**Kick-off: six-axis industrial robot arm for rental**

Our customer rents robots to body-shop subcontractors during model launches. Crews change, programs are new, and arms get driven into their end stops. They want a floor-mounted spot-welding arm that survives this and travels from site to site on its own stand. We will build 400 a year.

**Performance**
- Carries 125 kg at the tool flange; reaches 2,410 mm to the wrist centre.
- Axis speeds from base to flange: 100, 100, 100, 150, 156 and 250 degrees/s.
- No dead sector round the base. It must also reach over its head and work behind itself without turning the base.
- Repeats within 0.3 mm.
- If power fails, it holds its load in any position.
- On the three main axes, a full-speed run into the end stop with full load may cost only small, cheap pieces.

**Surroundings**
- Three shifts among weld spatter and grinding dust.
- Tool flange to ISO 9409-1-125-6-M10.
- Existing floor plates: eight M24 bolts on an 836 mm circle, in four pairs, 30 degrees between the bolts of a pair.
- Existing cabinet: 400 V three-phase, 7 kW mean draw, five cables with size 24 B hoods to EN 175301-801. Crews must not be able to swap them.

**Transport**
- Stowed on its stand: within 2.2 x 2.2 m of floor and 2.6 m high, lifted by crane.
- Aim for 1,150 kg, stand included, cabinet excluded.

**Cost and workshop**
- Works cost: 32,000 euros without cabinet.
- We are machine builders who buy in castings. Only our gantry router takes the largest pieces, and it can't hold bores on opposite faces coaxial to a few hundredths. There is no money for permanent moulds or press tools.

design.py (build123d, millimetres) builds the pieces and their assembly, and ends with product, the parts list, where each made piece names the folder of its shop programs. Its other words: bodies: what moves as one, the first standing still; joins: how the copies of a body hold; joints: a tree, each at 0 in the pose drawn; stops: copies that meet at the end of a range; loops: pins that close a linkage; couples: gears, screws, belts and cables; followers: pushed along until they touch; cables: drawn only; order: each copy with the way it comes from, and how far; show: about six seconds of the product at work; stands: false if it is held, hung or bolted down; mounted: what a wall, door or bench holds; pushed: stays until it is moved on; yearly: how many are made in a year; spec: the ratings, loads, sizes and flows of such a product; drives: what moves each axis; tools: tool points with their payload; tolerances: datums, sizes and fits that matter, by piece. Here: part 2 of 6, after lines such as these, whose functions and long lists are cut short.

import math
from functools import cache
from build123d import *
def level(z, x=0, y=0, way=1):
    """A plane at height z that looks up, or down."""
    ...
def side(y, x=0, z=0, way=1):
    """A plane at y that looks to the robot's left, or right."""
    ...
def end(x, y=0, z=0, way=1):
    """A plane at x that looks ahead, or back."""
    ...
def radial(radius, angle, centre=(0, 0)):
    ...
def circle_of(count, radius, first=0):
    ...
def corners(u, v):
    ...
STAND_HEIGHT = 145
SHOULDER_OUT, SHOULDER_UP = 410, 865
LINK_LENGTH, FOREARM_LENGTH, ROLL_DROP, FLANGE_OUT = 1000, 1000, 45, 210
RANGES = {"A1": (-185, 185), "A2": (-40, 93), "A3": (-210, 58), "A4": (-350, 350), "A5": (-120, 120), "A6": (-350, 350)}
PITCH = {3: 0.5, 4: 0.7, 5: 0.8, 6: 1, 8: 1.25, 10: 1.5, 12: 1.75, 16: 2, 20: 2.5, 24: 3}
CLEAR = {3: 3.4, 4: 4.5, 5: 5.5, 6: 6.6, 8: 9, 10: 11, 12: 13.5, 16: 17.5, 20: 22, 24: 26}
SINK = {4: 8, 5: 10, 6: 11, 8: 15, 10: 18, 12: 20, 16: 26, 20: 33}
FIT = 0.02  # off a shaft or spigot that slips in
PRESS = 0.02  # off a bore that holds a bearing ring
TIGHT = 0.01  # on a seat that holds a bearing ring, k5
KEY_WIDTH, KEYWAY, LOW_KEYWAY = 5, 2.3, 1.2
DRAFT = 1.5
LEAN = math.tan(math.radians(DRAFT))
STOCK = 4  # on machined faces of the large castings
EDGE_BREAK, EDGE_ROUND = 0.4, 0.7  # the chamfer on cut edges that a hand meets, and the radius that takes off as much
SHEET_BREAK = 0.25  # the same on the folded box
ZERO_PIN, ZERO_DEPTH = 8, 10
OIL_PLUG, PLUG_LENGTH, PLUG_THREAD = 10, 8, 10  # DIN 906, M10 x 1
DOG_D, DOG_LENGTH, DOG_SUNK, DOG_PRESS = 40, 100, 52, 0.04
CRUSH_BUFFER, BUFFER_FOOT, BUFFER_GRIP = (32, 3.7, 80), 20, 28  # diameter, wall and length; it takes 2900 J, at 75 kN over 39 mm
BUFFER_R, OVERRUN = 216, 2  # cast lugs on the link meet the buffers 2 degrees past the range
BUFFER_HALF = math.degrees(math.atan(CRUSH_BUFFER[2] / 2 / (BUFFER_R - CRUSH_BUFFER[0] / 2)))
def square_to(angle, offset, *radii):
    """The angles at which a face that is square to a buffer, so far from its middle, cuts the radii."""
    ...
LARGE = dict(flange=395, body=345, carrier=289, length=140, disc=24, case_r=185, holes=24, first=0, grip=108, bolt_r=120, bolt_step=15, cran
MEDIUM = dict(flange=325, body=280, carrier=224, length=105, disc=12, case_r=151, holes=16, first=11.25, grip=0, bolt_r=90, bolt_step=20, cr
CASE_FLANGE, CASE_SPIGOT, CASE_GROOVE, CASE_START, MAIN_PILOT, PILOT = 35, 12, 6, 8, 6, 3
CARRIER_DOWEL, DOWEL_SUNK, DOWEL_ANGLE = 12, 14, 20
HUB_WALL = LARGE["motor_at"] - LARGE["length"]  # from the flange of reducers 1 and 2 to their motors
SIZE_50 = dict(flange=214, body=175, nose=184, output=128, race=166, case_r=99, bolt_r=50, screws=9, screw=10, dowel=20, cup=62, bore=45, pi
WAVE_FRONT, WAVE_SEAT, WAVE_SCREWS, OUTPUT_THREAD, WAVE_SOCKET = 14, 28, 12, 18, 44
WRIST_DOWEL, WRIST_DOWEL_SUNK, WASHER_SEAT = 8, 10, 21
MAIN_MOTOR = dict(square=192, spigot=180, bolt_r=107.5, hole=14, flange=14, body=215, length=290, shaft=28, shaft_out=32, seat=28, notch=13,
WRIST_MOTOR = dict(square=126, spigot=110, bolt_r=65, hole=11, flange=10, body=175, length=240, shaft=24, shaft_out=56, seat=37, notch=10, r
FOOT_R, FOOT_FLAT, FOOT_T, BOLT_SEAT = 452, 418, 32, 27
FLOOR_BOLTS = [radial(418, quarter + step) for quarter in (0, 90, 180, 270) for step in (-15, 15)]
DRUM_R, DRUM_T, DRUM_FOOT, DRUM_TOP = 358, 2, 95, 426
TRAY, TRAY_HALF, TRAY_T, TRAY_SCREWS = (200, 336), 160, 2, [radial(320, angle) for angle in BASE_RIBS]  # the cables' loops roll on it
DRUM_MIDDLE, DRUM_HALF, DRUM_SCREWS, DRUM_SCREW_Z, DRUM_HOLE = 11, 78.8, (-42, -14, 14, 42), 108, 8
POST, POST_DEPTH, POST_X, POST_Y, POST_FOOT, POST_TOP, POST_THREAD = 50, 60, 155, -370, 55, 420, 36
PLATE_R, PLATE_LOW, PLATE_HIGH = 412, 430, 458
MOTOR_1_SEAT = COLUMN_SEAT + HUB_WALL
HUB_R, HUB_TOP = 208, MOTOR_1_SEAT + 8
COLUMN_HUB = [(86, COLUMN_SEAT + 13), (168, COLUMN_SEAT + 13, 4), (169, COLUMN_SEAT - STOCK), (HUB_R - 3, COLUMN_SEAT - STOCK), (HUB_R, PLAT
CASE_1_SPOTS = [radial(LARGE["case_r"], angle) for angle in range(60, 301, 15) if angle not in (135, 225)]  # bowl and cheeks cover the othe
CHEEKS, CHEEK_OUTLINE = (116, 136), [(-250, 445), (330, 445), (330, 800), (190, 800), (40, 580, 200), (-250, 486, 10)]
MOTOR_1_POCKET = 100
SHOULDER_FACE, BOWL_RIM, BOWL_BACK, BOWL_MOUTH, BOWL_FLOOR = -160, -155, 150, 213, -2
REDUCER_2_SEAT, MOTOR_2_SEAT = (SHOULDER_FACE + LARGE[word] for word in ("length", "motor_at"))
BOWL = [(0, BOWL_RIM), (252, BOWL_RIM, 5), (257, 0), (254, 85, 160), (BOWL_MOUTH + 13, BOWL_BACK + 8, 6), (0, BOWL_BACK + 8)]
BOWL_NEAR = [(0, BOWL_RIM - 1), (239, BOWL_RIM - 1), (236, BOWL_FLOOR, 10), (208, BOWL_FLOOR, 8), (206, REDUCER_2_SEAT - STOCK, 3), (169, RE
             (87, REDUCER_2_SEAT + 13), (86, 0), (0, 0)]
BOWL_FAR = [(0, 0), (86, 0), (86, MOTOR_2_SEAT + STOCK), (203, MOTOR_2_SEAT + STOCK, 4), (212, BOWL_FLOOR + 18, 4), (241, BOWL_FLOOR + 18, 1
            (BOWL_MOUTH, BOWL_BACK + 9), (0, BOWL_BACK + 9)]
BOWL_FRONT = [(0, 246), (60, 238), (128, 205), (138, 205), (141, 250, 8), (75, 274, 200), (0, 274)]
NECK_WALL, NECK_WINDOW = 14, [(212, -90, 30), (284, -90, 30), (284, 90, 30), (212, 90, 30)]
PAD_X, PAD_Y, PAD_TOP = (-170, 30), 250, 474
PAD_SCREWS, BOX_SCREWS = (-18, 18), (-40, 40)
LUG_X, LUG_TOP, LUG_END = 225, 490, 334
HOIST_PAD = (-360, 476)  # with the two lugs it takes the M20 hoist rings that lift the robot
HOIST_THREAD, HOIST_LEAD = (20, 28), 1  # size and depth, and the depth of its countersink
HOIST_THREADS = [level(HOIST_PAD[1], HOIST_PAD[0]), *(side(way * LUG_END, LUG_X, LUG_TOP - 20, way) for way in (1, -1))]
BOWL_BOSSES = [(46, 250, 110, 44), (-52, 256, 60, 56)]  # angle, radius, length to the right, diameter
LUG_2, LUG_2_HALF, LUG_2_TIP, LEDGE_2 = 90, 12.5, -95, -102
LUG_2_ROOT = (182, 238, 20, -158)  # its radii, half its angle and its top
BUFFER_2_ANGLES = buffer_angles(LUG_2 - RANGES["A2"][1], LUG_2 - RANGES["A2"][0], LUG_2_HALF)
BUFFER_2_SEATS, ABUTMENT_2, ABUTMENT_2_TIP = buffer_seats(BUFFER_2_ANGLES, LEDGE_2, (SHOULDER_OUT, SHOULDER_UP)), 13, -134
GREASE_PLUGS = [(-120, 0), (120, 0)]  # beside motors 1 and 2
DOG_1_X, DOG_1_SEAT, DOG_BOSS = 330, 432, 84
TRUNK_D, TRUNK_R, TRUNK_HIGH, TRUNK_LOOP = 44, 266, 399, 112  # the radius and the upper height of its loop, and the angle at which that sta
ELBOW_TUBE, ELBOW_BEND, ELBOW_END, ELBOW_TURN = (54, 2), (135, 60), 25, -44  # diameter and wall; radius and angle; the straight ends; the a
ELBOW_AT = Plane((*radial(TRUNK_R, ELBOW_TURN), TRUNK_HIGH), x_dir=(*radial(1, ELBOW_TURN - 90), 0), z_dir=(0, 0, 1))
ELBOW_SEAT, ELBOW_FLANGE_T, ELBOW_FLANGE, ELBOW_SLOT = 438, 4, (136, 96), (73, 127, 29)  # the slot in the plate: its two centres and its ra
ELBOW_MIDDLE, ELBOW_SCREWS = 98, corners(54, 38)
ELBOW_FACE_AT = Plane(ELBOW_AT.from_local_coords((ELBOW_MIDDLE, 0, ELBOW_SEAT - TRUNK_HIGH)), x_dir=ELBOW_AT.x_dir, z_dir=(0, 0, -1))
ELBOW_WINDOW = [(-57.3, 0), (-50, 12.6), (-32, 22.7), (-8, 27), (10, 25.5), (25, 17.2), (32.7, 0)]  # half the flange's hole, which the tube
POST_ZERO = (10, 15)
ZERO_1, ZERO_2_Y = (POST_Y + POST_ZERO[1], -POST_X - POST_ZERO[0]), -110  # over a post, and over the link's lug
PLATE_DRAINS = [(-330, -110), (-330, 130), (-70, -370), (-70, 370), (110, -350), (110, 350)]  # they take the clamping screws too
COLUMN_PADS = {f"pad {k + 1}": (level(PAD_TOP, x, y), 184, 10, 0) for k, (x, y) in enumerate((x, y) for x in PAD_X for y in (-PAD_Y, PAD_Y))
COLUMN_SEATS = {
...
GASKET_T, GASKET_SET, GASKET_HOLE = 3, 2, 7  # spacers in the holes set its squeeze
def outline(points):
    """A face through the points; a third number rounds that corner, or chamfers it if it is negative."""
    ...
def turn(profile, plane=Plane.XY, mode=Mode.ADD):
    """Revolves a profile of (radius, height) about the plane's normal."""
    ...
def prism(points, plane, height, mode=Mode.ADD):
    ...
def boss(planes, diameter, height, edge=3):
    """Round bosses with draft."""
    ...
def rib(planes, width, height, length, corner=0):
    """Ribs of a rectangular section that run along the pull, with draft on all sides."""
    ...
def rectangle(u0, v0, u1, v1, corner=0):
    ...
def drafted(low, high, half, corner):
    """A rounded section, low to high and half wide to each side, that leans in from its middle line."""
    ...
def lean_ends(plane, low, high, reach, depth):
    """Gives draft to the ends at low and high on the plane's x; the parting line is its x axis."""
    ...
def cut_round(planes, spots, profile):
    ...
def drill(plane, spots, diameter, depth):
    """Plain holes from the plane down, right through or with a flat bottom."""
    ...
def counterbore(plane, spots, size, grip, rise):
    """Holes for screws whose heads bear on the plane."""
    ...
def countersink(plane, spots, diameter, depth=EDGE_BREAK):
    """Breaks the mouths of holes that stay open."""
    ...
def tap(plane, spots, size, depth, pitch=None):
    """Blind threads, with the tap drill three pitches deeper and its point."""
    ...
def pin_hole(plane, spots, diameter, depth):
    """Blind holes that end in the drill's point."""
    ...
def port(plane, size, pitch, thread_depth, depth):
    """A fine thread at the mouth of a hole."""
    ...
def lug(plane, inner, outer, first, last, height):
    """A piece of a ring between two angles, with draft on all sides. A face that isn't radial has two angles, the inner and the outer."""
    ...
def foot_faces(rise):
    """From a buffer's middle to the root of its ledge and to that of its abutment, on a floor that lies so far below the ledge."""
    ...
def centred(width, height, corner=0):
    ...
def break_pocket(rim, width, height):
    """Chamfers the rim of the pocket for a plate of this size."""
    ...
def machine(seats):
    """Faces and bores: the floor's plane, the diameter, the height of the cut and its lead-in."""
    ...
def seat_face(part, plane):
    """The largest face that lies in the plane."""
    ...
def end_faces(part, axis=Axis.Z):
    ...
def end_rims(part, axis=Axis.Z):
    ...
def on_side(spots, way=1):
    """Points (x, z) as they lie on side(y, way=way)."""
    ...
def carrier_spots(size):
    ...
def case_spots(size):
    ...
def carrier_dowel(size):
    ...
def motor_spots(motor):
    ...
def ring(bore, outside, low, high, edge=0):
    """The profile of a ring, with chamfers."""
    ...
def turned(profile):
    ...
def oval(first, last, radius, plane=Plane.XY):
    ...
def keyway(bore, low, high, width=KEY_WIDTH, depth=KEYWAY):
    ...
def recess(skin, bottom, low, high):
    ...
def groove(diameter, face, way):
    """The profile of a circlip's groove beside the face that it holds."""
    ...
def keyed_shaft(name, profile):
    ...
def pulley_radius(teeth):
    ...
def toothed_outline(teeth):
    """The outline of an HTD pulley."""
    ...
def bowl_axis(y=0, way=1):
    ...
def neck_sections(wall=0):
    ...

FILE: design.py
@cache
def neck_core():
    """The room in the neck under the bowl, and its window through the plate."""
    with BuildPart() as core:
        loft(neck_sections(NECK_WALL))
        prism(rectangle(0, -300, 700, 300), level(PLATE_HIGH), -50, Mode.SUBTRACT)
        turn(rectangle(0, -200, 256, 200), bowl_axis(), Mode.SUBTRACT)
        turn(rectangle(0, PLATE_LOW, DOG_BOSS / 2, DOG_1_SEAT + DOG_SUNK + 12), level(0, DOG_1_X), Mode.SUBTRACT)
        prism(NECK_WINDOW, level(PLATE_LOW - 50), 100)
    return core.part


@cache
def cheek_slab():
    """Both cheeks and the room between them, with draft."""
    with BuildPart() as slab:
        extrude(Plane.XZ * outline(CHEEK_OUTLINE), CHEEKS[1], taper=DRAFT)
        mirror(about=Plane.XZ)
    return slab.part


def drafted_disc(radius, low, high):
    """A disc about axis 1 whose faces lean in from the parting."""
    with BuildPart() as plate:
        turn(rectangle(0, low, radius, high))
        thin = 420 * math.tan(math.radians(1))
        prism([(0, low), (420, low + thin), (420, high - thin), (0, high), (-420, high - thin), (-420, low + thin)], end(-420), 840, Mode.INTERSECT)
    return plate.part


@cache
def column_outside():
    with BuildPart() as cheeks:
        add(cheek_slab())
        prism(rectangle(-300, -CHEEKS[0], 400, CHEEKS[0]), level(PLATE_LOW), 400, Mode.SUBTRACT)
    with BuildPart() as body:
        add([drafted_disc(PLATE_R, PLATE_LOW, PLATE_HIGH), drafted_disc(HUB_R, PLATE_LOW + 8, HUB_TOP), *cheeks.solids()])
        loft(neck_sections())
        turn(BOWL, bowl_axis())
        turn(BOWL_FRONT, end(SHOULDER_OUT, 0, SHOULDER_UP))
        for spots, top, first, last in ((PAD_X, PAD_TOP + STOCK, CHEEKS[0] + 6, 320), ((LUG_X,), LUG_TOP, CHEEKS[0] + 6, LUG_END), (HOIST_PAD[:1], HOIST_PAD[1], 0, 34)):
            crown = top + (last - first) * LEAN * (last > 100)
            rib([side(way * first, x, (crown + PLATE_LOW + 5) / 2, way) for x in spots for way in (1, -1)], 68, crown - PLATE_LOW - 5, last - first)
        for angle, radius, near, diameter in BOWL_BOSSES:
            x, z = radial(radius, angle, (SHOULDER_OUT, SHOULDER_UP))
            boss(side(0, x, z), diameter, 80, 10)
            boss(side(0, x, z, -1), diameter + 2 * LEAN * (80 - near), near, 10)
        turn([(0, COLUMN_HUB[0][1]), *COLUMN_HUB[1:], (HUB_R, PLATE_LOW + 12), (0, PLATE_LOW + 12)])
    return body.part


@cache
def bowl_stops():
    """Against the bowl's wall, clear of the reducer's flange: a ledge under the foot of each buffer and an abutment behind it."""
    floor, (front, back) = bowl_axis(0, -1), foot_faces(-LEDGE_2)
    with BuildPart() as stops:
        for angle, way in zip(BUFFER_2_ANGLES, (-1, 1)):
            lug(floor, 201, 246, *(square_to(angle, way * offset, 201, 246) for offset in (front, back + 12)[::way]), -LEDGE_2)
            lug(floor, 200, 247, *(square_to(angle, way * back, 200, 247), angle + way * (BUFFER_HALF + ABUTMENT_2))[::way], -ABUTMENT_2_TIP)
    return stops.part


@cache
def column_casting():
    with BuildPart() as casting:
        add(column_outside())
        turn(BOWL_NEAR, bowl_axis(), Mode.SUBTRACT)
        turn(BOWL_FAR, bowl_axis(), Mode.SUBTRACT)
        drill(level(480), [(0, 0)], 2 * COLUMN_HUB[0][0], 80)
        add(neck_core(), mode=Mode.SUBTRACT)
        add(bowl_stops())
    return casting.part


@cache
def make_column():
    with BuildPart() as column:
        add(column_casting())
        machine(COLUMN_PADS)
        chamfer(column.edges(Select.NEW), EDGE_BREAK)
        machine(COLUMN_SEATS)
        prism(centred(2 * MOTOR_1_POCKET, 2 * MOTOR_1_POCKET, 16), level(MOTOR_1_SEAT), 12, Mode.SUBTRACT)
        drill(level(PLATE_HIGH), PLATE_DRAINS, CLEAR[8], PLATE_HIGH - PLATE_LOW)
        chamfer(column.edges(Select.NEW), EDGE_BREAK)
        counterbore(level(MOTOR_1_SEAT), CASE_1_SPOTS, 12, HUB_WALL, 30)
        drill(bowl_axis(MOTOR_2_SEAT), case_spots(LARGE), CLEAR[12], HUB_WALL)
        tap([level(MOTOR_1_SEAT), bowl_axis(MOTOR_2_SEAT)], motor_spots(MAIN_MOTOR), 12, 19)
        tap([level(MOTOR_1_SEAT), bowl_axis(MOTOR_2_SEAT)], GREASE_PLUGS, 10, 18)
        drill([level(MOTOR_1_SEAT), bowl_axis(MOTOR_2_SEAT)], GREASE_PLUGS, 10 - PITCH[10], 34)
        tap(BUFFER_2_SEATS, [(0, 0)], 8, 19)
        prism(centred(ELBOW_FLANGE[0] + 2, ELBOW_FLANGE[1] + 2, 11), ELBOW_FACE_AT, 10, Mode.SUBTRACT)
        extrude(oval(*ELBOW_SLOT, ELBOW_AT), PLATE_HIGH + 2 - TRUNK_HIGH, mode=Mode.SUBTRACT)
        tap(ELBOW_FACE_AT, ELBOW_SCREWS, 6, 8)
        tap(HOIST_THREADS, [(0, 0)], *HOIST_THREAD)
        countersink(HOIST_THREADS, [(0, 0)], HOIST_THREAD[0], HOIST_LEAD)
        drill(level(PLATE_HIGH), [ZERO_1], ZERO_PIN, PLATE_HIGH - PLATE_LOW)
        drill(level(SHOULDER_UP + 260, SHOULDER_OUT, ZERO_2_Y), [(0, 0)], ZERO_PIN, 30)
        tap([level(PAD_TOP, x, -PAD_Y) for x in PAD_X], [(0, y) for y in PAD_SCREWS], 16, 24)
        tap([level(PAD_TOP, x, PAD_Y) for x in PAD_X], [(0, y) for y in BOX_SCREWS], 6, 15)
    return column.part


def link_section(z, face, rear, front, outer, wall=0):
    """A box with a flat outer face and flanks that flare toward the parting line."""
    face, outer, inner = face - wall, outer + wall, LINK_INNER - wall
    parting, edges = min(LINK_PARTING - wall / 2, inner - 5), []
    depth = parting - outer
    for way, wide, edge in ((1, front - wall, 34), (-1, rear - wall, 14)):
        edge = min(edge, depth / 3)
        flank = [(face - edge, outer), (face, outer), (face + 1, outer), (face + 2, outer + edge), (face + (wide - face) * 0.2, outer + depth * 0.55), (wide - 1, parting - depth * 0.12), (wide, parting)]
        heel = [(wide, parting), (wide - 0.5, inner - 4), (wide - 4, inner), (wide - 16, inner)]
        edges.append([Edge.make_bezier(*[(way * x, y, z) for x, y in points]) for points in (flank, heel)])
    (front_flank, front_heel), (rear_flank, rear_heel) = edges
    return Face(Wire([front_flank, front_heel, Edge.make_line(front_heel @ 1, rear_heel @ 1), rear_heel, rear_flank, Edge.make_line(rear_flank @ 0, front_flank @ 0)]))


@cache
def link_box():
    with BuildPart() as box:
        loft([link_section(*row) for row in LINK_ROWS])
        prism(LINK_ARCH, end(-250), 500, Mode.SUBTRACT)
        prism(REAR_ARCH, end(-250), 250, Mode.SUBTRACT)
        turn(rectangle(0, -244, 106, 0), side(0), Mode.SUBTRACT)
    return box.part


def neck_flats(diameter, y, reach=90):
    """Cuts from a flat at each neck hole outward, with draft."""
    cut_round(side(y, way=-1), NECK_HOLES, [(0, 0), (diameter / 2, 0, 2), (diameter / 2 + reach * LEAN, reach), (0, reach)])


@cache
def link_room():
    """The room in the link, open at the shoulder and at the hose's mouth."""
    with BuildPart() as room:
        loft([link_section(*row, wall) for row, wall in zip(LINK_ROWS[:-3] + LINK_ROOM_END, LINK_WALLS)])
        turn([(0, MOUTH_RIM[1]), (HOSE_MOUTH / 2 + 4, MOUTH_RIM[1]), (MOUTH_RIM[0], MOUTH_RIM[1] + 30), (MOUTH_RIM[0], 920), (0, 920)], level(0, 0, HOSE_Y), Mode.SUBTRACT)
        turn(rectangle(0, -400, 150, 0), side(0, z=LINK_LENGTH), Mode.SUBTRACT)
        turn(LINK_HUB_SEAM, side(0), Mode.SUBTRACT)
        neck_flats(*NECK_PAD)
        turn(rectangle(0, 700, HOSE_MOUTH / 2, 885), level(0, 0, HOSE_Y))
    return room.part


@cache
def link_hub():
    with BuildPart() as hub:
        turn(LINK_HUB, side(0))
        boss(side(LINK_PARTING, *LEVER, -1), 90, LINK_PARTING - LEVER_SEAT + STOCK, 10)
        boss(side(LINK_PARTING, *LEVER), 90 + 2 * LEAN * (LINK_PARTING - LEVER_SEAT + STOCK - 40), 40)
    return hub.part


@cache
def link_stops():
    """The lugs that meet the buffers of axes 2 and 3, and the ear for axis 3's gauge pin."""
    with BuildPart() as stops:
        for inner, outer, half, tip in ((189, 236, LUG_2_HALF, LUG_2_TIP), LUG_2_ROOT):
            lug(side(LINK_PARTING), inner, outer, -LUG_2 - half, -LUG_2 + half, tip - LINK_PARTING)
        lug(side(LINK_PARTING, z=LINK_LENGTH), 192, 240, -LUG_3 - LUG_3_HALF, -LUG_3 + LUG_3_HALF, LUG_3_TIP - LINK_PARTING)
        for way, height in ((1, LINK_INNER - LINK_PARTING), (-1, 6)):
            rib(Plane((ZERO_3[0] * 0.84, LINK_PARTING, LINK_LENGTH + ZERO_3[1] * 0.84), x_dir=(ZERO_3[0], 0, ZERO_3[1]), z_dir=(0, way, 0)), 100, 32, height, 12)
    return stops.part


def link_body(hollow):
    with BuildPart() as body:
        add(link_box())
        if hollow:
            add(link_room(), mode=Mode.SUBTRACT)
        neck_flats(*NECK_SEAT)
        add(link_hub())
        turn([(0, -28), (23, -28, 4), (24, STOCK + 1), (0, STOCK + 1)], side(LEVER_SEAT, *LEVER, -1), Mode.SUBTRACT)
        turn(LINK_HEAD, side(0, z=LINK_LENGTH))
        turn(HEAD_ROOM, side(0, z=LINK_LENGTH), Mode.SUBTRACT)
        add(link_stops())
    return body.part


@cache
def link_casting():
    return link_body(hollow=True)


@cache
def make_link():
    with BuildPart() as link:
        add(link_casting())
        machine(LINK_SEATS)
        for name in LINK_RIMS:
            radius = seat_face(link, LINK_SEATS[name][0]).outer_wire().edge().radius - EDGE_BREAK
            turn([(radius - 1, 1), (radius + 2, -2), (radius + 2, 1)], LINK_SEATS[name][0], Mode.SUBTRACT)
        drill(side(-220), on_side(HUB_PLUGS), 10, 50)
        drill(side(-170), on_side(NECK_HOLES), CLEAR[8], 160)
        tap(side(SHOULDER_FACE), carrier_spots(LARGE), 16, 36)
        pin_hole(side(SHOULDER_FACE), carrier_dowel(LARGE), CARRIER_DOWEL, DOWEL_SUNK + 2)
        drill(side(ELBOW_FACE, z=LINK_LENGTH), carrier_spots(MEDIUM), CLEAR[16], ELBOW_FACE - HEAD_FLOOR)
        pin_hole(side(ELBOW_FACE, z=LINK_LENGTH), carrier_dowel(MEDIUM), CARRIER_DOWEL, DOWEL_SUNK + 2)
        tap(side(HEAD_TOP, z=LINK_LENGTH, way=-1), circle_of(6, CAP_SCREW_R), 6, 13)
        tap(LINK_HOIST, [(0, 0)], 16, 24)
        pin_hole(ZERO_2, [(0, 0)], ZERO_PIN, ZERO_DEPTH)
        drill(side(LINK_INNER, z=LINK_LENGTH), on_side([ZERO_3]), ZERO_PIN, 30)
        for x, z, width, height in (NAME_PLATE, DATA_PLATE):
            prism(centred(width + 2, height + 2, 9), side(PLATE_SEAT, x, z, -1), 5, Mode.SUBTRACT)
            break_pocket(side(PLATE_SEAT - PLATE_T, x, z, -1), width, height)
    return link.part


def arm_sections(rows):
    return [end(x) * drafted(low, high, half, corner) for x, half, low, high, corner in rows]


@cache
def forearm_outside():
    with BuildPart() as body:
        loft(arm_sections(ARM_ROWS))
        lean_ends(level(-300), ARM_REAR - STOCK, ARM_NOSE + STOCK, 130, 700)
        turn(ARM_BARREL, side(0))
        high, low = BUFFER_3_ANGLES
        front, back = foot_faces(-LEDGE_3)[0], foot_faces(-60 - LEDGE_3)[1]
        lug(side(0, way=-1), 190, 242, square_to(low, front, 190, 242), square_to(high, -front, 190, 242), -LEDGE_3)
        lug(side(-60, way=-1), 193, 239, square_to(low, back, 193, 239), square_to(high, -back, 193, 239), -60 - ABUTMENT_3)
        boss(TERMINAL_SEAT.offset(-20), 100, 20 + STOCK)
        rib([side(0, x, z + STOCK - 34, way) for x, z in (REAR_PAD, FRONT_PAD) for way in (1, -1)], 100, 70, PAD_HALF, 8)
    return body.part


@cache
def forearm_cores():
    """The belt room at the rear, and the room for the shafts with its ways out."""
    with BuildPart() as belts:
        prism(rectangle(-BELT_ROOM, MOTOR_HEIGHTS[0] - BELT_ROOM, BELT_ROOM, MOTOR_HEIGHTS[2] + BELT_ROOM, 44), end(ARM_REAR - 64), 64 + BULKHEAD - STOCK - ARM_REAR)
    with BuildPart() as shafts:
        loft(arm_sections(ARM_ROOM_ROWS))
        turn(rectangle(0, BULKHEAD - STOCK, 32, -60), end(0, 0, -ROLL_DROP))
        turn(rectangle(0, 350, NOSE_BORE / 2 - STOCK, ARM_NOSE + 64), end(0, 0, -ROLL_DROP))
        turn([(0, 30), (70, 30), (70, 70), (68, 150), (0, 150)], side(0))
    return belts.part, shafts.part


@cache
def forearm_casting():
    with BuildPart() as casting:
        add(forearm_outside())
        for core in forearm_cores():
            add(core, mode=Mode.SUBTRACT)
    return casting.part

@cache
def make_forearm():
    with BuildPart() as forearm:
        add(forearm_casting())
        machine(MOTOR_3_SEAT)
        fillet(forearm.edges(Select.NEW).sort_by(SortBy.LENGTH)[-1], EDGE_ROUND)
        machine(ARM_SEATS)
        chamfer(seat_face(forearm, side(ARM_NEAR)).outer_wire().edges().sort_by(SortBy.LENGTH)[-1], EDGE_BREAK)
        for name in ARM_RIMS:
            fillet(seat_face(forearm, ARM_SEATS[name][0]).outer_wire().edges(), EDGE_ROUND)
        tap(side(ARM_NEAR, way=-1), case_spots(MEDIUM), 12, 23)
        drill(side(ARM_NEAR, way=-1), [(x, z) for x, z in case_spots(MEDIUM) if x < BULKHEAD and z > -ROLL_DROP], 10.3, 36)  # these open into the belt room
        drill(side(-110, way=-1), ARM_VENTS, CLEAR[8], 220)
        chamfer(forearm.edges(Select.NEW), EDGE_BREAK)
        tap(BUFFER_3_SEATS, [(0, 0)], 8, 19)
        pin_hole(side(ABUTMENT_3, way=-1), [ZERO_3], ZERO_PIN, ZERO_DEPTH)
        tap(side(ARM_FAR), on_side(GREASE_3), 10, 18)
        pin_hole(side(ARM_FAR), on_side(GREASE_3), 10 - PITCH[10], GREASE_DEPTH)
        drill(side(ARM_NEAR, way=-1), GREASE_3, GREASE_WAY, ARM_FAR - ARM_NEAR - GREASE_DEPTH + 2)
        prism(centred(WINDOW_COVER[0] + 2, WINDOW_COVER[1] + 2, 9), WINDOW, 20, Mode.SUBTRACT)
        break_pocket(WINDOW.offset(WINDOW_SUNK), *WINDOW_COVER)
        prism(centred(*WINDOW_SIZE, 10), WINDOW, BELT_ROOM - ARM_FAR - 1, Mode.SUBTRACT)
        tap(WINDOW, WINDOW_SCREWS, 5, 10.5)
        pin_hole(end(ARM_REAR, way=-1), [(y, -z) for y, z in PLATE_DOWELS], WRIST_DOWEL, 12)
        tap(side(ARM_FAR), motor_spots(MAIN_MOTOR), 12, 19)
        tap(end(ARM_NOSE, 0, -ROLL_DROP), NOSE_SCREWS, 12, 23)
        tap(end(BULKHEAD, 0, -ROLL_DROP, -1), RETAINER_SCREWS, 5, 11)
        tap(TERMINAL_SEAT, TERMINAL_SCREWS, 6, 14)
        tap(end(ARM_REAR, way=-1), [(y, -z) for y, z in MOTOR_PLATE_SPOTS], 8, 16)
        tap([level(z, x) for x, z in (REAR_PAD, FRONT_PAD)], PAD_HOLES, 10, 18)
    return forearm.part


# Stand and base


def box_section(width, wall, corner, length):
    with BuildPart() as tube:
        with BuildSketch():
            RectangleRounded(width, width, corner)
            RectangleRounded(width - 2 * wall, width - 2 * wall, corner - wall, mode=Mode.SUBTRACT)
        extrude(amount=length)
    return tube.part


def stand_beam(length):
    with BuildPart() as beam:
        add(box_section(BEAM, BEAM_WALL, BEAM_CORNER, length))
        chamfer([edge for face in end_faces(beam) for edge in face.edges()], EDGE_BREAK)
    return beam.part


@cache
def make_long_beam():
    return stand_beam(LONG_BEAM[2])


@cache
def make_short_beam():
    return stand_beam(SHORT_BEAM[2])


@cache
def make_outrigger():
    return stand_beam(OUTRIGGER)


def stand_ring_blank():
    with BuildSketch() as blank:
        Circle(FOOT_R)
        Rectangle(2 * FOOT_FLAT, 2 * FOOT_FLAT, rotation=45, mode=Mode.INTERSECT)
        Circle(RING_BORE / 2, mode=Mode.SUBTRACT)
    return blank.face()


@cache
def make_stand_ring():
    thickness = STAND_HEIGHT - BEAM
    with BuildPart() as plate:
        extrude(stand_ring_blank(), thickness)
        chamfer([edge for face in end_faces(plate) for edge in face.edges()], EDGE_BREAK)
        drill(level(thickness), FLOOR_BOLTS, 24, thickness)
        countersink(level(0, way=-1), FLOOR_BOLTS, 24)
    return plate.part


@cache
def make_post():
    """Its screw is of class 12.9, and takes 125 kN when the stop is struck. It is tapped from both faces, so that it serves on either side; x points outward."""
    height = POST_TOP - POST_FOOT
    with BuildPart() as post:
        prism(corners(POST / 2, POST_DEPTH / 2), Plane.XY, height)
        prism([(-POST, NOTCH_FLOOR), (POST_NOTCH - POST / 2, NOTCH_FLOOR, 10), (POST_NOTCH - POST / 2, POST_TOP), (-POST, POST_TOP)], side(POST_DEPTH / 2, 0, -POST_FOOT, -1), POST_DEPTH, Mode.SUBTRACT)
        chamfer(post.edges(Select.NEW).filter_by(Plane.XZ) + end_rims(post), EDGE_BREAK)
        tap(level(0, way=-1), [(0, 0)], 20, POST_THREAD)
        drill(side(-POST_DEPTH / 2, way=-1), [(0, z - POST_FOOT) for z in BACK_SCREWS], 16, POST_DEPTH)
        for z, (shoulder, spigot, head, _) in zip(TIE_HEIGHTS, TIE_SEATS):
            drill(end(shoulder - POST / 2, 0, z - POST_FOOT, -1), [(0, 0)], TIE_SPIGOT, spigot)
            counterbore(end(POST / 2 - head, 0, z - POST_FOOT), [(0, 0)], 12, POST, head)
            countersink(end(POST / 2, 0, z - POST_FOOT), [(0, 0)], SINK[12])
        pin_hole(level(height), [POST_ZERO], ZERO_PIN, ZERO_DEPTH)
    return post.part


def tie_rod(shoulder, sunk):
    half, spigot = BOX_WIDTH / 2 + shoulder, TIE_SPIGOT / 2 - 0.05
    tip = half + sunk - 2
    with BuildPart() as rod:
        turn([(0, -tip), (spigot, -tip, -1), (spigot, -half), (TIE_ROD / 2, -half, -1), (TIE_ROD / 2, half, -1), (spigot, half), (spigot, tip, -1), (0, tip)])
        tap([level(tip), level(-tip, way=-1)], [(0, 0)], 12, TIE_THREAD)
    return rod.part


@cache
def make_upper_tie_rod():
    return tie_rod(*TIE_SEATS[0][:2])


@cache
def make_tie_rod():
    return tie_rod(*TIE_SEATS[1][:2])


@cache
def make_crush_tube():
    """It takes 3500 J, at 79 kN over 44 mm; the chamfer at its mouth starts the first fold. Its collar is pressed on the upper tie rod, against a post."""
    outside, wall, length = CRUSH_TUBE
    bore, collar = outside / 2 - wall, TIE_ROD / 2 - 0.03
    return turned([(collar, 0, -0.5), (outside / 2, 0, -0.5), (outside / 2, length, -2), (bore, length), (bore, 4), (collar, 4)])


@cache
def make_crush_buffer():
    """A tube on a solid foot, which stands against an abutment; the chamfer at its mouth starts the first fold."""
    outside, wall, length = CRUSH_BUFFER
    with BuildPart() as piece:
        turn([(0, 0), (outside / 2, 0, -1), (outside / 2, length, -2), (outside / 2 - wall, length), (outside / 2 - wall, BUFFER_FOOT), (0, BUFFER_FOOT)])
        for way in (1, -1):
            prism(rectangle(way * BUFFER_GRIP / 2, -outside / 2, way * outside, outside / 2), Plane.XY, BUFFER_FOOT, Mode.SUBTRACT)
        drill(end(BUFFER_GRIP / 2, 0, BUFFER_FOOT / 2), [(0, 0)], CLEAR[8], BUFFER_GRIP)
    return piece.part


@cache
def make_trailing_stop():
    """It slides on the two tie rods, greased; x points to axis 1."""
    rise = TIE_HEIGHTS[0] - TIE_HEIGHTS[1]
    with BuildPart() as stop:
        prism([(-28, -28, 10), (28, -28, 10), (28, rise - 44, 12), (60, rise - 12, 6), (60, rise + 28, 6), (-28, rise + 28, 10)], level(-STOP_WIDTH / 2), STOP_WIDTH)
        drill(level(STOP_WIDTH / 2), [(0, 0), (0, rise)], TIE_ROD + 0.5, STOP_WIDTH)
    return stop.part


def on_panel(spots):
    return [(x, BOX_MIDDLE - z) for x, z in spots]


@cache
def make_connector_box():
    """A folded tray that the back plate closes; z = 0 is the outside of its panel. Its corners are filled with sealant."""
    with BuildPart() as box:
        for across, along, plane in ((BOX_WIDTH, BOX_HEIGHT, Plane.XZ), (BOX_HEIGHT, BOX_WIDTH, Plane.YZ)):
            out, inside, reach = across / 2, across / 2 - BOX_SHEET, along / 2 - 2 * BOX_SHEET
            section = [(-out, BOX_DEPTH), (-out, 0, 2 * BOX_SHEET), (out, 0, 2 * BOX_SHEET), (out, BOX_DEPTH), (inside, BOX_DEPTH), (inside, BOX_SHEET, BOX_SHEET), (-inside, BOX_SHEET, BOX_SHEET), (-inside, BOX_DEPTH)]
            prism(section, plane.offset(-reach), 2 * reach)
        for x, y in corners(1, 1):
            prism(rectangle(x * (BOX_WIDTH / 2 - 2 * BOX_SHEET), y * (BOX_HEIGHT / 2 - BOX_SHEET), x * BOX_WIDTH / 2, y * BOX_HEIGHT / 2), level(CORNER_RELIEF), BOX_DEPTH - CORNER_RELIEF)
            prism(rectangle(x * (BOX_WIDTH / 2 - BOX_SHEET), y * (BOX_HEIGHT / 2 - 2 * BOX_SHEET), x * BOX_WIDTH / 2, y * (BOX_HEIGHT / 2 - BOX_SHEET - CORNER_GAP)), level(CORNER_RELIEF), BOX_DEPTH - CORNER_RELIEF)
        walls = ShapeList(face for axis in (Axis.X, Axis.Y) for k in (0, -1) for face in box.faces().group_by(axis)[k])
        chamfer(walls.edges().filter_by_position(Axis.Z, BOX_DEPTH / 2, BOX_DEPTH + 1), SHEET_BREAK)
        with BuildSketch():
            with Locations(on_panel(CONNECTORS)):
                RectangleRounded(*CONNECTOR_WINDOW, 2)
                with Locations(CONNECTOR_SCREWS):
                    Circle(CLINCH_HOLE / 2)
            with Locations(on_panel(HOSE_GLANDS)):
                Circle(GLAND_HOLE / 2)
            with Locations(on_panel(BOX_SPACERS)):
                Circle(CLEAR[6] / 2)
        extrude(amount=BOX_SHEET, mode=Mode.SUBTRACT)
    return box.part


@cache
def make_drum_shell():
    with BuildPart() as shell:
        revolve(Plane.XZ.rotated((0, 0, -DRUM_HALF)) * outline(rectangle(DRUM_R, DRUM_FOOT, DRUM_R + DRUM_T, DRUM_TOP)), Axis.Z, 2 * DRUM_HALF)
        chamfer(shell.faces().sort_by(SortBy.AREA)[-1].edges(), EDGE_BREAK)
        drill([Plane((*radial(DRUM_R + 5, step), DRUM_SCREW_Z), z_dir=(*radial(1, step), 0)) for step in DRUM_SCREWS], [(0, 0)], DRUM_HOLE, 10)
    return shell.part


@cache
def make_stop_dog():
    """It is pressed into the column, and meets the trailing stop with 110 kN at most."""
    return turned(ring(0, DOG_D, 0, DOG_LENGTH, 1.5))


def plate_with_holes(shape, thickness, *holes):
    """holes: (spots, diameter)."""
    with BuildPart() as plate:
        with BuildSketch():
            add(shape)
            for spots, diameter in holes:
                with Locations(spots):
                    Circle(diameter / 2, mode=Mode.SUBTRACT)
        extrude(amount=thickness)
    return plate.part


def disc(diameter):
    return Face(Wire.make_circle(diameter / 2))


@cache
def make_link_cap():
    return plate_with_holes(disc(2 * CAP_R), COVER_T, (circle_of(6, CAP_SCREW_R), CLEAR[6]))


def link_plate(size):
    return plate_with_holes(outline(centred(*size[2:], 8)), PLATE_T)


@cache
def make_name_plate():
    return link_plate(NAME_PLATE)


@cache
def make_data_plate():
    return link_plate(DATA_PLATE)


BACK_SPOTS = [(x, z) for x in (POST_X, -POST_X) for z in BACK_SCREWS]


@cache
def make_back_plate():
    """z = 0 is the face toward the box."""
    with BuildPart() as plate:
        add(plate_with_holes(outline(centred(2 * POST_X + POST, BACK_HEIGHT, 4)), BACK_T, (on_panel(BACK_SPOTS), CLEAR[16]), (on_panel(BOX_SPACERS), 6), (on_panel(BACK_GLANDS), 20), (on_panel([TRUNK_GLAND]), 63.5)))
        chamfer(end_rims(plate), EDGE_BREAK)
    return plate.part


BOX_SEAL_EDGES = [centred(BOX_WIDTH + way * BOX_SEAL, BOX_HEIGHT + way * BOX_SEAL, 2) for way in (1, -1)]


@cache
def make_box_gasket():
    return plate_with_holes(outline(BOX_SEAL_EDGES[0]).cut(outline(BOX_SEAL_EDGES[1])), GASKET_T)


@cache
def make_cable_tray():
    with BuildSketch() as shape:
        Circle(TRAY[1])
        Circle(TRAY[0], mode=Mode.SUBTRACT)
        add(outline([(0, 0), radial(600, 90 + TRAY_HALF), radial(600, 90 - TRAY_HALF)]), mode=Mode.SUBTRACT)
        fillet(vertices(), 10)
    return plate_with_holes(shape.face(), TRAY_T, (TRAY_SCREWS, 8))


def along_elbow(angle, straight=0):
    """A place on the elbow's centre line, so far round its bend and then straight on; z points along it."""
    return Pos(0, 0, ELBOW_BEND[0]) * Rot(0, -angle, 0) * Pos(straight, 0, -ELBOW_BEND[0]) * Rot(0, 90, 0)


@cache
def make_trunk_elbow():
    (diameter, wall), (radius, angle) = ELBOW_TUBE, ELBOW_BEND
    section = disc(diameter).cut(disc(diameter - 2 * wall))
    with BuildPart() as elbow:
        revolve(along_elbow(0) * section, Axis((0, 0, radius), (0, -1, 0)), angle)
        for start in (along_elbow(0, -ELBOW_END), along_elbow(angle)):
            extrude(start * section, ELBOW_END, dir=Plane(start).z_dir)
    return elbow.part


@cache
def make_elbow_flange():
    rim = ELBOW_WINDOW + [(x, -y) for x, y in ELBOW_WINDOW[-2:0:-1]]
    window = Face(Wire([Edge.make_three_point_arc(rim[k - 1], rim[k], rim[k + 1]) for k in range(0, len(rim), 2)]))
    return plate_with_holes(outline(centred(*ELBOW_FLANGE, 10)).cut(window), ELBOW_FLANGE_T, (ELBOW_SCREWS, CLEAR[6]))


# Balancer


@cache
def make_bracket_foot():
    length, width, thickness = FOOT_PLATE
    return plate_with_holes(outline(rectangle(-length / 2, -width / 2, length / 2, width / 2, 8)), thickness, ([(x - PIVOT[0], y) for x in PAD_X for y in PAD_SCREWS], 18))


@cache
def make_bracket_cheek():
    foot, half = PAD_TOP + FOOT_PLATE[2] - PIVOT[1], FOOT_PLATE[0] / 2 - 10
    return plate_with_holes(outline([(-half, foot), (half, foot), (half, foot + 30, 20), (34, 44, 40), (-34, 44, 40), (-half, foot + 30, 20)]), CHEEK_T, ([(0, 0)], PIN_D), (KEEPER_SCREWS, 8))


@cache
def make_barrel():
    with BuildPart() as barrel:
        turn([(0, BARREL_REAR), (BARREL_D / 2, BARREL_REAR, -4), (BARREL_D / 2, BARREL_MOUTH, -1), (MOUTH_BORE / 2, BARREL_MOUTH, -1.5), (MOUTH_BORE / 2, MOUTH_RAMP[1]), (BARREL_BORE / 2, MOUTH_RAMP[0]),
              (BARREL_BORE / 2, BARREL_FLOOR), (0, BARREL_FLOOR)])
        prism(rectangle(BARREL_FLAT, -40, 70, 40), level(BARREL_REAR), BARREL_MOUTH - BARREL_REAR, Mode.SUBTRACT)
        drill(side(BARREL_D / 2), [(0, 0)], PIN_D + 4, BARREL_D)
        tap(level(BARREL_MOUTH), GLAND_SCREWS, 8, 16)
        tap(end(BARREL_FLAT), [(y, z) for z, y in BLOCK_SCREWS], 6, 12)
        drill(end(BARREL_FLAT), [(0, PORT_AT)], PASSAGE, 20)
        port(end(-BARREL_D / 2, 0, VENT_AT, -1), 10, 1, 9, 12)
        drill(end(-BARREL_D / 2, 0, VENT_AT, -1), [(0, 0)], 5, 25)
    return barrel.part


@cache
def make_gland():
    """z = 0 lies on the barrel's mouth; from inside out it holds a guide ring, a rod seal and a wiper."""
    rod, spigot = ROD_D / 2 + GUIDE_GAP, MOUTH_BORE / 2 - FIT
    with BuildPart() as gland:
        turn([(rod, -GLAND_SPIGOT, -0.5), (spigot, -GLAND_SPIGOT, -1), *recess(spigot, *GLAND_GROOVE), (spigot, 0), (BARREL_D / 2, 0), (BARREL_D / 2, GLAND_FLANGE, -1),
              (rod, GLAND_FLANGE), *(point for seat in (WIPER_GROOVE, ROD_GROOVE, ROD_GUIDE) for point in recess(rod, *seat)[::-1])])
        drill(level(GLAND_FLANGE), GLAND_SCREWS, CLEAR[8], GLAND_FLANGE)
    return gland.part


@cache
def make_piston():
    """Its seal lies between two guide rings. An O-ring in its mouth keeps the oil from the thread, which is set in thread lock and tightened with a pin spanner against the rod end."""
    skirt = BARREL_BORE / 2 - GUIDE_GAP
    with BuildPart() as piston:
        turn([(12, -PISTON_LENGTH), (skirt, -PISTON_LENGTH, -1), *(point for seat in (PISTON_GUIDES[0], PISTON_GROOVE, PISTON_GUIDES[1]) for point in recess(skirt, *seat)), (skirt, 0, -1),
              (STUD_SEAL / 2, 0, -0.6), (STUD_SEAL / 2, ROD_RELIEF[1]), (12, ROD_RELIEF[1])])
        pin_hole(level(-PISTON_LENGTH, way=-1), SPANNER_HOLES, 6, 7)
    return piston.part


@cache
def make_piston_rod():
    """It is ground under size, and is 36 f7 with its chrome."""
    skin = ROD_GROUND / 2
    with BuildPart() as rod:
        turn([(0, -ROD_STUD), (12, -ROD_STUD, -1.5), *recess(12, *ROD_RELIEF)[:3], (skin, 0, -1), (skin, ROD_LENGTH, -1.5), (0, ROD_LENGTH)])
        tap(level(ROD_LENGTH), [(0, 0)], 24, ROD_THREAD, SHANK_PITCH)
    return rod.part


@cache
def make_pivot_pin():
    """The keeper lies in its slot, and holds it against sliding and turning."""
    half = CHEEK_GAP / 2 + CHEEK_T
    with BuildPart() as pin:
        turn(ring(0, PIN_D - FIT, -half - 14, half + 2, 1))
        prism(rectangle(-PIN_D, KEEPER_EDGE - 0.1, PIN_D, PIN_D), level(-half - KEEPER[2] - 0.2), KEEPER[2] + 0.2, Mode.SUBTRACT)
    return pin.part


@cache
def make_pin_keeper():
    length, width, thickness = KEEPER
    return plate_with_holes(outline(rectangle(-length / 2, -KEEPER_EDGE - width, length / 2, -KEEPER_EDGE, 3)), thickness, (KEEPER_SCREWS, CLEAR[8]))


@cache
def make_lever_pin():
    """z = 0 lies on the lever's face."""
    return turned([(CLEAR[12] / 2, 0.5 - LEVER_DEPTH), (PIN_D / 2 - FIT / 2, 0.5 - LEVER_DEPTH, -1), (PIN_D / 2 - FIT / 2, 22), (18, 22), (18, 28, -1), (CLEAR[12] / 2, 28)])


@cache
def make_lever_bush():
    """z = 0 is the face that the rod end's ball is screwed against."""
    collar, foot = LEVER_FACE - LEVER_SEAT, LEVER_FACE - LEVER_SEAT - LEVER_BUSH_LENGTH
    return turned([(6, foot), (LEVER_BUSH / 2, foot, -1.5), (LEVER_BUSH / 2, collar, -0.5), (22, collar), (22, 0, -0.5), (PIN_D / 2, 0, -0.3), (PIN_D / 2, -LEVER_DEPTH), (6, -LEVER_DEPTH)])


PORT_SEATS = {f"seat of the {name.lower()}": (plane, size + 14, 2, 0) for name, (plane, size, _) in list(PORTS.items())[:3]}


@cache
def make_valve_block():
    """It is flanged on the barrel's port; the passage carries 44 l/min at 5.5 m/s."""
    high, wide, long = BLOCK_SIZE
    with BuildPart() as block:
        prism(rectangle(0, -wide / 2, high, wide / 2), level(BLOCK_REAR), long)
        chamfer(end_rims(block), EDGE_BREAK)
        drill(level(BLOCK_REAR + long), [(high / 2, 0)], PASSAGE, long)
        drill(end(0, 0, PORT_AT, -1), [(0, 0)], PASSAGE, high / 2)
        drill(end(0, 0, PORT_AT, -1), [(0, 0)], *PORT_SEAL)
        machine(PORT_SEATS)
        for plane, size, depth in PORTS.values():
            port(plane, size, 1.5, PORT_THREAD, depth)
        counterbore(end(high - 10), [(y, z) for z, y in BLOCK_SCREWS], 6, high - 10, 10)
    return block.part


# Drives in the forearm


PLATE_SEATS = {
    "pilot of motor 6": (level(SPIGOT_RECESS, 0, MOTOR_HEIGHTS[0], -1), WRIST_MOTOR["spigot"], SPIGOT_RECESS, 0),
    "seat of the bearing": (level(SPIGOT_RECESS + PLATE_BEARING, 0, MOTOR_HEIGHTS[0], -1), 62 - PRESS, PLATE_BEARING, 0.5),
    "way for the pulley": (level(MOTOR_PLATE_T + 0.3, 0, MOTOR_HEIGHTS[0], -1), 56, MOTOR_PLATE_T, 0),
}


def motor_plate_outline():
    _, half, low, high, corner = ARM_ROWS[0]
    return outline(rectangle(-half, low, half, high, corner))


@cache
def make_motor_plate():
    """z = 0 is the motors' face; two dowels centre it on axis 4, and the two upper spigot holes are long, so that the belts can be tensioned."""
    spigot = WRIST_MOTOR["spigot"] + 0.1
    with BuildPart() as plate:
        with BuildSketch():
            add(motor_plate_outline())
            with Locations([(0, z) for z in MOTOR_HEIGHTS[1:]]):
                SlotCenterToCenter(3, spigot, rotation=90, mode=Mode.SUBTRACT)
        extrude(amount=MOTOR_PLATE_T)
        chamfer(end_rims(plate), EDGE_BREAK)
        machine(PLATE_SEATS)
        drill(level(MOTOR_PLATE_T), [(y, z + height) for height in MOTOR_HEIGHTS for y, z in motor_spots(WRIST_MOTOR)] + PLATE_DOWELS, 8, MOTOR_PLATE_T)
        counterbore(level(9, way=-1), [(y, -z) for y, z in MOTOR_PLATE_SPOTS], 8, MOTOR_PLATE_T, 9)
    return plate.part


@cache
def make_window_cover():
    return plate_with_holes(outline(centred(*WINDOW_COVER, 8)), WINDOW_T, (WINDOW_SCREWS, CLEAR[5]))


@cache
def make_bearing_retainer():
    return plate_with_holes(disc(96), RETAINER_T, ([(0, 0)], 68), (RETAINER_SCREWS, CLEAR[5]))


@cache
def make_roll_tube():
    s, seat = ROLL_STATIONS, 45 / 2 - FIT / 2
    rear, bore = s["clip"] + 4, ROLL_BORE / 2
    return keyed_shaft("roll tube", [(bore, s["front"]), (seat, s["front"], -1), (seat, s["wave"]), (24, s["wave"]), (24, s["bearing"]), (45 / 2 + TIGHT / 2, s["bearing"]), (45 / 2 + TIGHT / 2, s["bearing"] + 16), (seat, s["bearing"] + 16),
                                     *groove(45, s["clip"], 1), (seat, rear, -0.5), (bore, rear)])


@cache
def make_bend_tube():
    s, seat, cup = BEND_STATIONS, 30 / 2 - FIT / 2, 21 / 2 - PRESS / 2
    return keyed_shaft("bend tube", [(cup, s["front"], -0.4), (seat, s["front"], -0.8), *groove(30, BIG["front"], -1), (seat, BIG["back"]), (15 + TIGHT / 2, BIG["back"]), (15 + TIGHT / 2, s["track"]), (17, s["track"], -0.8), (17, s["pulley"], -1), (seat, s["pulley"]),
                                     (seat, s["rear"], -1), (10, s["rear"], -0.4), (10, s["front"] + NEEDLE_WIDTH), (cup, s["front"] + NEEDLE_WIDTH)])


@cache
def make_steady_bush():
    """Greased, and bonded into the bend tube, where the inner shaft centres it while the compound sets."""
    return turned(ring(15.1, 19.8, 0, STEADY_LENGTH, 0.5))


SEAT_15, TIGHT_15 = 15 / 2 - FIT / 2, 15 / 2 + TIGHT / 2


def gear_end(size):
    """The end of a shaft that carries a bevel gear, keyed and bonded."""
    return [(0, size["front"] - 3), (SEAT_15, size["front"] - 3, -0.5), *groove(15, size["front"], -1), (SEAT_15, size["back"])]


def bearing_run(size):
    return [(10, size["back"]), (10, size["start"]), (TIGHT_15, size["start"]), (TIGHT_15, CARTRIDGE_NOSE)]


PULLEY_SEAT = [(SEAT_15, CARTRIDGE_NOSE), *groove(15, PULLEY_END, 1), (SEAT_15, PULLEY_END + 3, -0.5), (0, PULLEY_END + 3)]


@cache
def make_inner_shaft():
    """Its front runs in a needle bearing, and its keyed rear end is carried by motor 6 alone. The bevel gear's back and a set collar hold it in the bend tube, each on a thrust washer."""
    rear = behind(MOTOR_FACE) + 26
    return keyed_shaft("inner shaft", [*gear_end(SMALL), (7.5, SMALL["back"]), (7.5, rear, -1), (0, rear)])


@cache
def make_small_cross_shaft():
    return keyed_shaft("small cross shaft", [*gear_end(SMALL), *bearing_run(SMALL), *PULLEY_SEAT])


@cache
def make_large_cross_shaft():
    return keyed_shaft("large cross shaft", [*gear_end(BIG), *bearing_run(BIG), *PULLEY_SEAT])


@cache
def make_bend_input_shaft():
    """It is pressed into the blind input of reducer 5, whose two bearings take the belt's pull."""
    inner = BEND_FACE - WAVE_SOCKET + 2
    return keyed_shaft("bend input shaft", [(0, inner), (TIGHT_15, inner, -1), (TIGHT_15, BEND_FACE - 1), (10, BEND_FACE - 1), (10, CARTRIDGE_NOSE), *PULLEY_SEAT])


@cache
def make_flange_input_shaft():
    """It runs in the front cartridge alone, and carries the hub of reducer 6."""
    tip = HUB_CLIP + 3
    return keyed_shaft("flange input shaft", [*gear_end(SMALL), *bearing_run(SMALL), *groove(15, CARTRIDGE_NOSE, 1)[1:], *groove(15, HUB_CLIP, 1), (SEAT_15, tip, -0.5), (0, tip)])


def pulley(teeth, bore, hub, hub_length, stub=0, key=(KEY_WIDTH, LOW_KEYWAY)):
    """The teeth start at z = stub; the flange and the hub follow. A belt runs between two pulleys that face opposite ways."""
    rim, flange, length = pulley_radius(teeth) + 4, stub + PULLEY_FACE, stub + PULLEY_WIDTH + hub_length
    front = [(hub / 2, 0), (hub / 2, flange)] if stub else [(bore / 2 + 2, 0), (bore / 2 + 2, flange)]
    rear = [(hub / 2, flange + PULLEY_FLANGE), (hub / 2, length)] if hub_length else []
    with BuildPart() as wheel:
        turn([(0, 0), *front, (rim, flange), (rim, flange + PULLEY_FLANGE), *rear, (0, length)])
        extrude(level(stub) * toothed_outline(teeth), PULLEY_FACE, dir=(0, 0, 1), clean=not stub)
        turn([(0, 0), (bore / 2 + 0.4, 0), (bore / 2, 0.4), (bore / 2, length - 0.4), (bore / 2 + 0.4, length), (0, length)], mode=Mode.SUBTRACT)
        keyway(bore, 0, length, *key)
    return wheel.part


@cache
def make_roll_pulley():
    return pulley(ARM_TEETH, 45, 53, ROLL_PULLEY_HUB)


@cache
def make_bend_pulley():
    """Its stub is pressed into the bearing in the motor plate."""
    with BuildPart() as wheel:
        add(pulley(ARM_TEETH, 30, 45, 0, BEND_STUB))
        turn([(19.5, 0), (20 + TIGHT / 2, 0.5), (20 + TIGHT / 2, PLATE_BEARING), (24, PLATE_BEARING), (24, 0)], mode=Mode.SUBTRACT)
    return wheel.part


def motor_pulley(hub_length, stub, set_screw_at):
    with BuildPart() as wheel:
        add(pulley(ARM_TEETH, WRIST_MOTOR["shaft"], MOTOR_HUB, hub_length, stub, MOTOR_KEYWAY))
        drill(end(-MOTOR_HUB / 2, way=-1), [(0, -set_screw_at)], 6, 14)
    return wheel.part


@cache
def make_motor_pulley():
    """On motor 4; like that of motor 5 it enters its belt teeth first."""
    return motor_pulley(MOTOR_PULLEY_LENGTH - PULLEY_WIDTH, 0, SET_SCREW_AT[0])


@cache
def make_short_motor_pulley():
    return motor_pulley(REAR_HUB, FRONT_HUB, SET_SCREW_AT[1])


@cache
def make_wrist_pulley():
    """It slips on by hand, keyed and set in retaining compound like the bevel gears; two threads take a puller that bears on the shaft's end."""
    with BuildPart() as wheel:
        add(pulley(WRIST_TEETH, 15, 19, 1, 1, (KEY_WIDTH, KEYWAY)))
        drill(level(1 + PULLEY_WIDTH), PULLER_HOLES, 8, PULLEY_WIDTH)
    return wheel.part


# Wrist


def wave_spots(size):
    return circle_of(WAVE_SCREWS, size["case_r"], 15)


def output_spots(size):
    return circle_of(size["screws"], size["bolt_r"])


def output_dowel(size, way=1):
    """As it lies on the reducer, or on what faces it."""
    return [radial(size["bolt_r"], way * size["dowel"])]


@cache
def make_roll_housing():
    """z = 0 lies on the forearm's nose."""
    skin, pilot, length, spigot = ROLL_HOUSING_D / 2, SIZE_50["body"] / 2 + FIT, ROLL_HOUSING_LENGTH, NOSE_BORE / 2 - FIT
    with BuildPart() as housing:
        turn([(30, -7), (spigot, -7, -1), (spigot, 0), (skin, 0, -7), (skin, length, -1), (pilot, length, -1), (pilot, length - 24), (pilot - 2, length - 26), (pilot - 2, ROLL_HOUSING_WALL, -2), (30, ROLL_HOUSING_WALL)])
        drill(level(ROLL_HOUSING_WALL), NOSE_SCREWS, CLEAR[12], ROLL_HOUSING_WALL)
        tap(level(length), wave_spots(SIZE_50), 8, ROLL_THREAD)
    return housing.part

def zero_4(radius):
    return end(-radius, 0, ZERO_4, -1)


@cache
def make_roll_hub():
    """z = 0 lies on the output of reducer 4."""
    pilot, seat, shoulder = SIZE_50["output"] / 2 + FIT, ROLL_BEARING[0] / 2, HUB_LENGTH - PILOT
    with BuildPart() as hub:
        turn([(38, 0), (pilot, 0), (pilot, -PILOT, -0.6), (HUB_D / 2, -PILOT, -0.6), (HUB_D / 2, BEARING_AT, -1.5), (seat + TIGHT, BEARING_AT), (seat + TIGHT, shoulder), (seat - TIGHT, shoulder), (seat - TIGHT, HUB_LENGTH, -0.6), (38, HUB_LENGTH)])
        drill(level(HUB_LENGTH), output_spots(SIZE_50), CLEAR[10], HUB_LENGTH)
        drill(level(HUB_LENGTH), output_dowel(SIZE_50, -1), WRIST_DOWEL, HUB_LENGTH)
        pin_hole(zero_4(HUB_D / 2), [(0, 0)], ZERO_PIN, ZERO_DEPTH)
    return hub.part


@cache
def make_roll_bearing_housing():
    """It sits on the nose of reducer 4. A shim under the bearing is ground to suit; it isn't drawn."""
    skin, nose, seat, front = ROLL_HOUSING_D / 2, SIZE_50["nose"] / 2 + FIT, ROLL_BEARING[1] / 2 - PRESS, HUB_LENGTH - PILOT
    with BuildPart() as housing:
        turn([(nose, -WAVE_FRONT, -0.5), (skin, -WAVE_FRONT, -0.5), (skin, front, -0.5), (seat, front, -0.5), (seat, BEARING_AT), (RING_BORE_D / 2, BEARING_AT), (RING_BORE_D / 2, -2), (nose, -2)])
        drill(level(front), wave_spots(SIZE_50), CLEAR[8], front + WAVE_FRONT)
        prism(centred(ROLL_HOUSING_D, ROLL_HOUSING_D), zero_4(GAUGE_FLAT), skin, Mode.SUBTRACT)
        drill(zero_4(GAUGE_FLAT), [(0, 0)], ZERO_PIN, 30)
        tap(zero_4(GAUGE_FLAT), GAUGE_SCREWS, 5, 9.5)
    return housing.part


@cache
def make_gauge_plate():
    return plate_with_holes(outline(centred(*GAUGE_PLATE[:2], 6)), GAUGE_PLATE[2], ([(0, 0)], OIL_PLUG), (GAUGE_SCREWS, CLEAR[5]))


@cache
def make_roll_bearing_ring():
    return plate_with_holes(disc(ROLL_HOUSING_D), RING_T, ([(0, 0)], RING_BORE_D), (wave_spots(SIZE_50), CLEAR[8]))


CASE_SEATS = {
    "front": (end(CASE_FRONT), 280, 10, 0),
    "pilot of the cap": (end(CASE_FRONT - CAP_SPIGOT[1] - 1), CAP_SPIGOT[0], CAP_SPIGOT[1] + 1, 0.6),
    "face of the boss": (end(APEX - BIG["back"] + BOSS_LIP), 84, 10, 0),
    "bearing seat of the bend tube": (end(APEX - BEND_STATIONS["bearing"]), 55, 13 + BOSS_LIP, 0.6),
    "seat of the tube's seal": (end(APEX - BEND_STATIONS["bearing"] - TUBE_SEAL[2] - 2), TUBE_SEAL[1], TUBE_SEAL[2] + 2, 0),
    "rear": (end(ROLL_FACE - PILOT, way=-1), 200, 10, 0),
    "pilot of the roll hub": (end(ROLL_FACE, way=-1), ROLL_BEARING[0] + FIT, PILOT, 0.6),
    **{f"{name} side": (side(way * CASE_HALF, -300, way=way), 270, 14, 0) for name, way in (("left", 1), ("right", -1))},
    **{f"{name} cartridge seat": (side(way * CARTRIDGE_SEAT, APEX, way=way), size["flange"] + 2, CASE_HALF - CARTRIDGE_SEAT, 0) for name, way, size in (("left", 1, BIG), ("right", -1, SMALL))},
    **{f"{name} cartridge bore": (side(way * 42, APEX, way=way), size["spigot"], CARTRIDGE_SEAT - 42, 1) for name, way, size in (("left", 1, BIG), ("right", -1, SMALL))},
}


@cache
def gear_case_casting():
    front, rear, boss_top = CASE_FRONT + 3, ROLL_FACE - PILOT - 3, APEX - BIG["back"] + BOSS_LIP + 3
    taper = (front - CASE_PARTING) * math.tan(math.radians(1.1))
    with BuildPart() as casting:
        loft([end(x) * outline(rectangle(-u, -v, u, v, 26)) for x, u, v in ((CASE_PARTING, CASE_HALF + 1.8 + taper, ARM_R), (front, CASE_HALF + 1.8, ARM_R - taper))])
        turn([(0, rear), (CASE_BOSS - 1, rear, 3), (CASE_BOSS, CASE_PARTING), (0, CASE_PARTING)], end(0))
        turn([(0, rear), (20, rear), (19, CASE_PARTING), (0, CASE_PARTING)], end(0), Mode.SUBTRACT)
        turn([(0, CASE_PARTING), (19, CASE_PARTING), (21, boss_top, 3), (37, boss_top, 3), (39, CASE_FLOOR, 4), (CASE_ROOM - taper, CASE_FLOOR, 4), (CASE_ROOM, front), (0, front)], end(0), Mode.SUBTRACT)
    return casting.part


@cache
def make_gear_case():
    with BuildPart() as case:
        add(gear_case_casting())
        machine(CASE_SEATS)
        chamfer(seat_face(case, end(CASE_FRONT)).outer_wire().edges() + end_rims(case, Axis.Y).filter_by(Plane.YZ), EDGE_BREAK)
        drill(end(APEX), [(0, 0)], TUBE_WAY, 170)
        turn(rectangle(20, 0, CLIP_55[0] / 2, CLIP_55[1] + 0.1), end(APEX - BIG["back"]), Mode.SUBTRACT)
        turn(rectangle(RACE_FACE / 2, -RACE_RELIEF, ARM_R + 2, 1), end(ROLL_FACE - PILOT, way=-1), Mode.SUBTRACT)
        chamfer(seat_face(case, end(ROLL_FACE - PILOT + RACE_RELIEF)).outer_wire().edges(), EDGE_BREAK)
        drill(end(CASE_SCREW_SEAT + 150), output_spots(SIZE_50), WASHER_SEAT, 150)
        drill(end(CASE_SCREW_SEAT), output_spots(SIZE_50), CLEAR[10], 30)
        pin_hole(end(ROLL_FACE, way=-1), output_dowel(SIZE_50), WRIST_DOWEL, 12)
        for plane in CASE_PLUGS:
            port(plane, OIL_PLUG, 1, PLUG_THREAD, 20)
            chamfer(case.edges(Select.NEW).group_by(Axis(plane.origin, plane.z_dir), tol_digits=0)[-1], EDGE_BREAK)
        turn(recess(CASE_ROOM, *CAP_GROOVE), end(CASE_FRONT), Mode.SUBTRACT)
        tap(end(CASE_FRONT), CASE_CAP_SCREWS, 6, 18)
        for way, size in ((1, BIG), (-1, SMALL)):
            tap(side(way * CARTRIDGE_SEAT, APEX, way=way), size["screws"], 6, 16)
            tap(side(way * CASE_HALF, way=way), ARM_SCREWS, 10, 19)
            drill(side(way * CASE_HALF, way=way), [ARM_DOWEL], 8, 12)
    return case.part


def buffer_seat(limit, skin):
    """On the cap, under the buffer that the snout's skin meets at this end of the range."""
    way = math.copysign(1, limit)
    swing = -limit - way * OVERRUN
    x, z = radial(skin + WRIST_BUFFER[1], swing - way * 90, radial(WRIST_BUFFER_AT, swing))
    ahead, rise = radial(1, swing + way * 90)
    return Plane((0, z, x - CASE_FRONT), x_dir=(1, 0, 0), z_dir=(0, rise, ahead))


WRIST_BUFFER_SEATS = [buffer_seat(limit, skin) for limit, skin in zip(RANGES["A5"], (SNOUT_PAD[2], HEAD_BARREL))]


def cap_body(stock=0):
    """z = 0 lies on the gear case. Its solid nose takes the stops of axis 5; its face and its spigot pass their 9 kN on to the case."""
    diameter, length = CAP_SPIGOT[0] - CAP_PLAY, CAP_SPIGOT[1]
    with BuildPart() as nose:
        rib(level(CAP_T - 1), CAP_NOSE[0], CAP_SIZE - 2, CAP_NOSE[1] - CAP_T + 1, 5)
        for seat in WRIST_BUFFER_SEATS:
            split(bisect_by=seat, keep=Keep.BOTTOM)
    with BuildPart() as cap:
        rib(level(-2), CAP_SIZE, CAP_SIZE, CAP_T + 2, 15)
        add(nose.part)
        if stock:
            boss(level(-2, way=-1), diameter + 2 * stock, length + stock - 2)
        else:
            split(bisect_by=Plane.XY)
            turn([(0, 0), (diameter / 2, 0), (diameter / 2, -length, -1.5), (0, -length)])
    return cap.part


@cache
def make_gear_case_cap():
    with BuildPart() as cap:
        add(cap_body())
        drill(level(CAP_T), CASE_CAP_SCREWS, CLEAR[6], CAP_T)
        tap(WRIST_BUFFER_SEATS, [(0, 0)], 10, BUFFER_STUD + 3)
    return cap.part
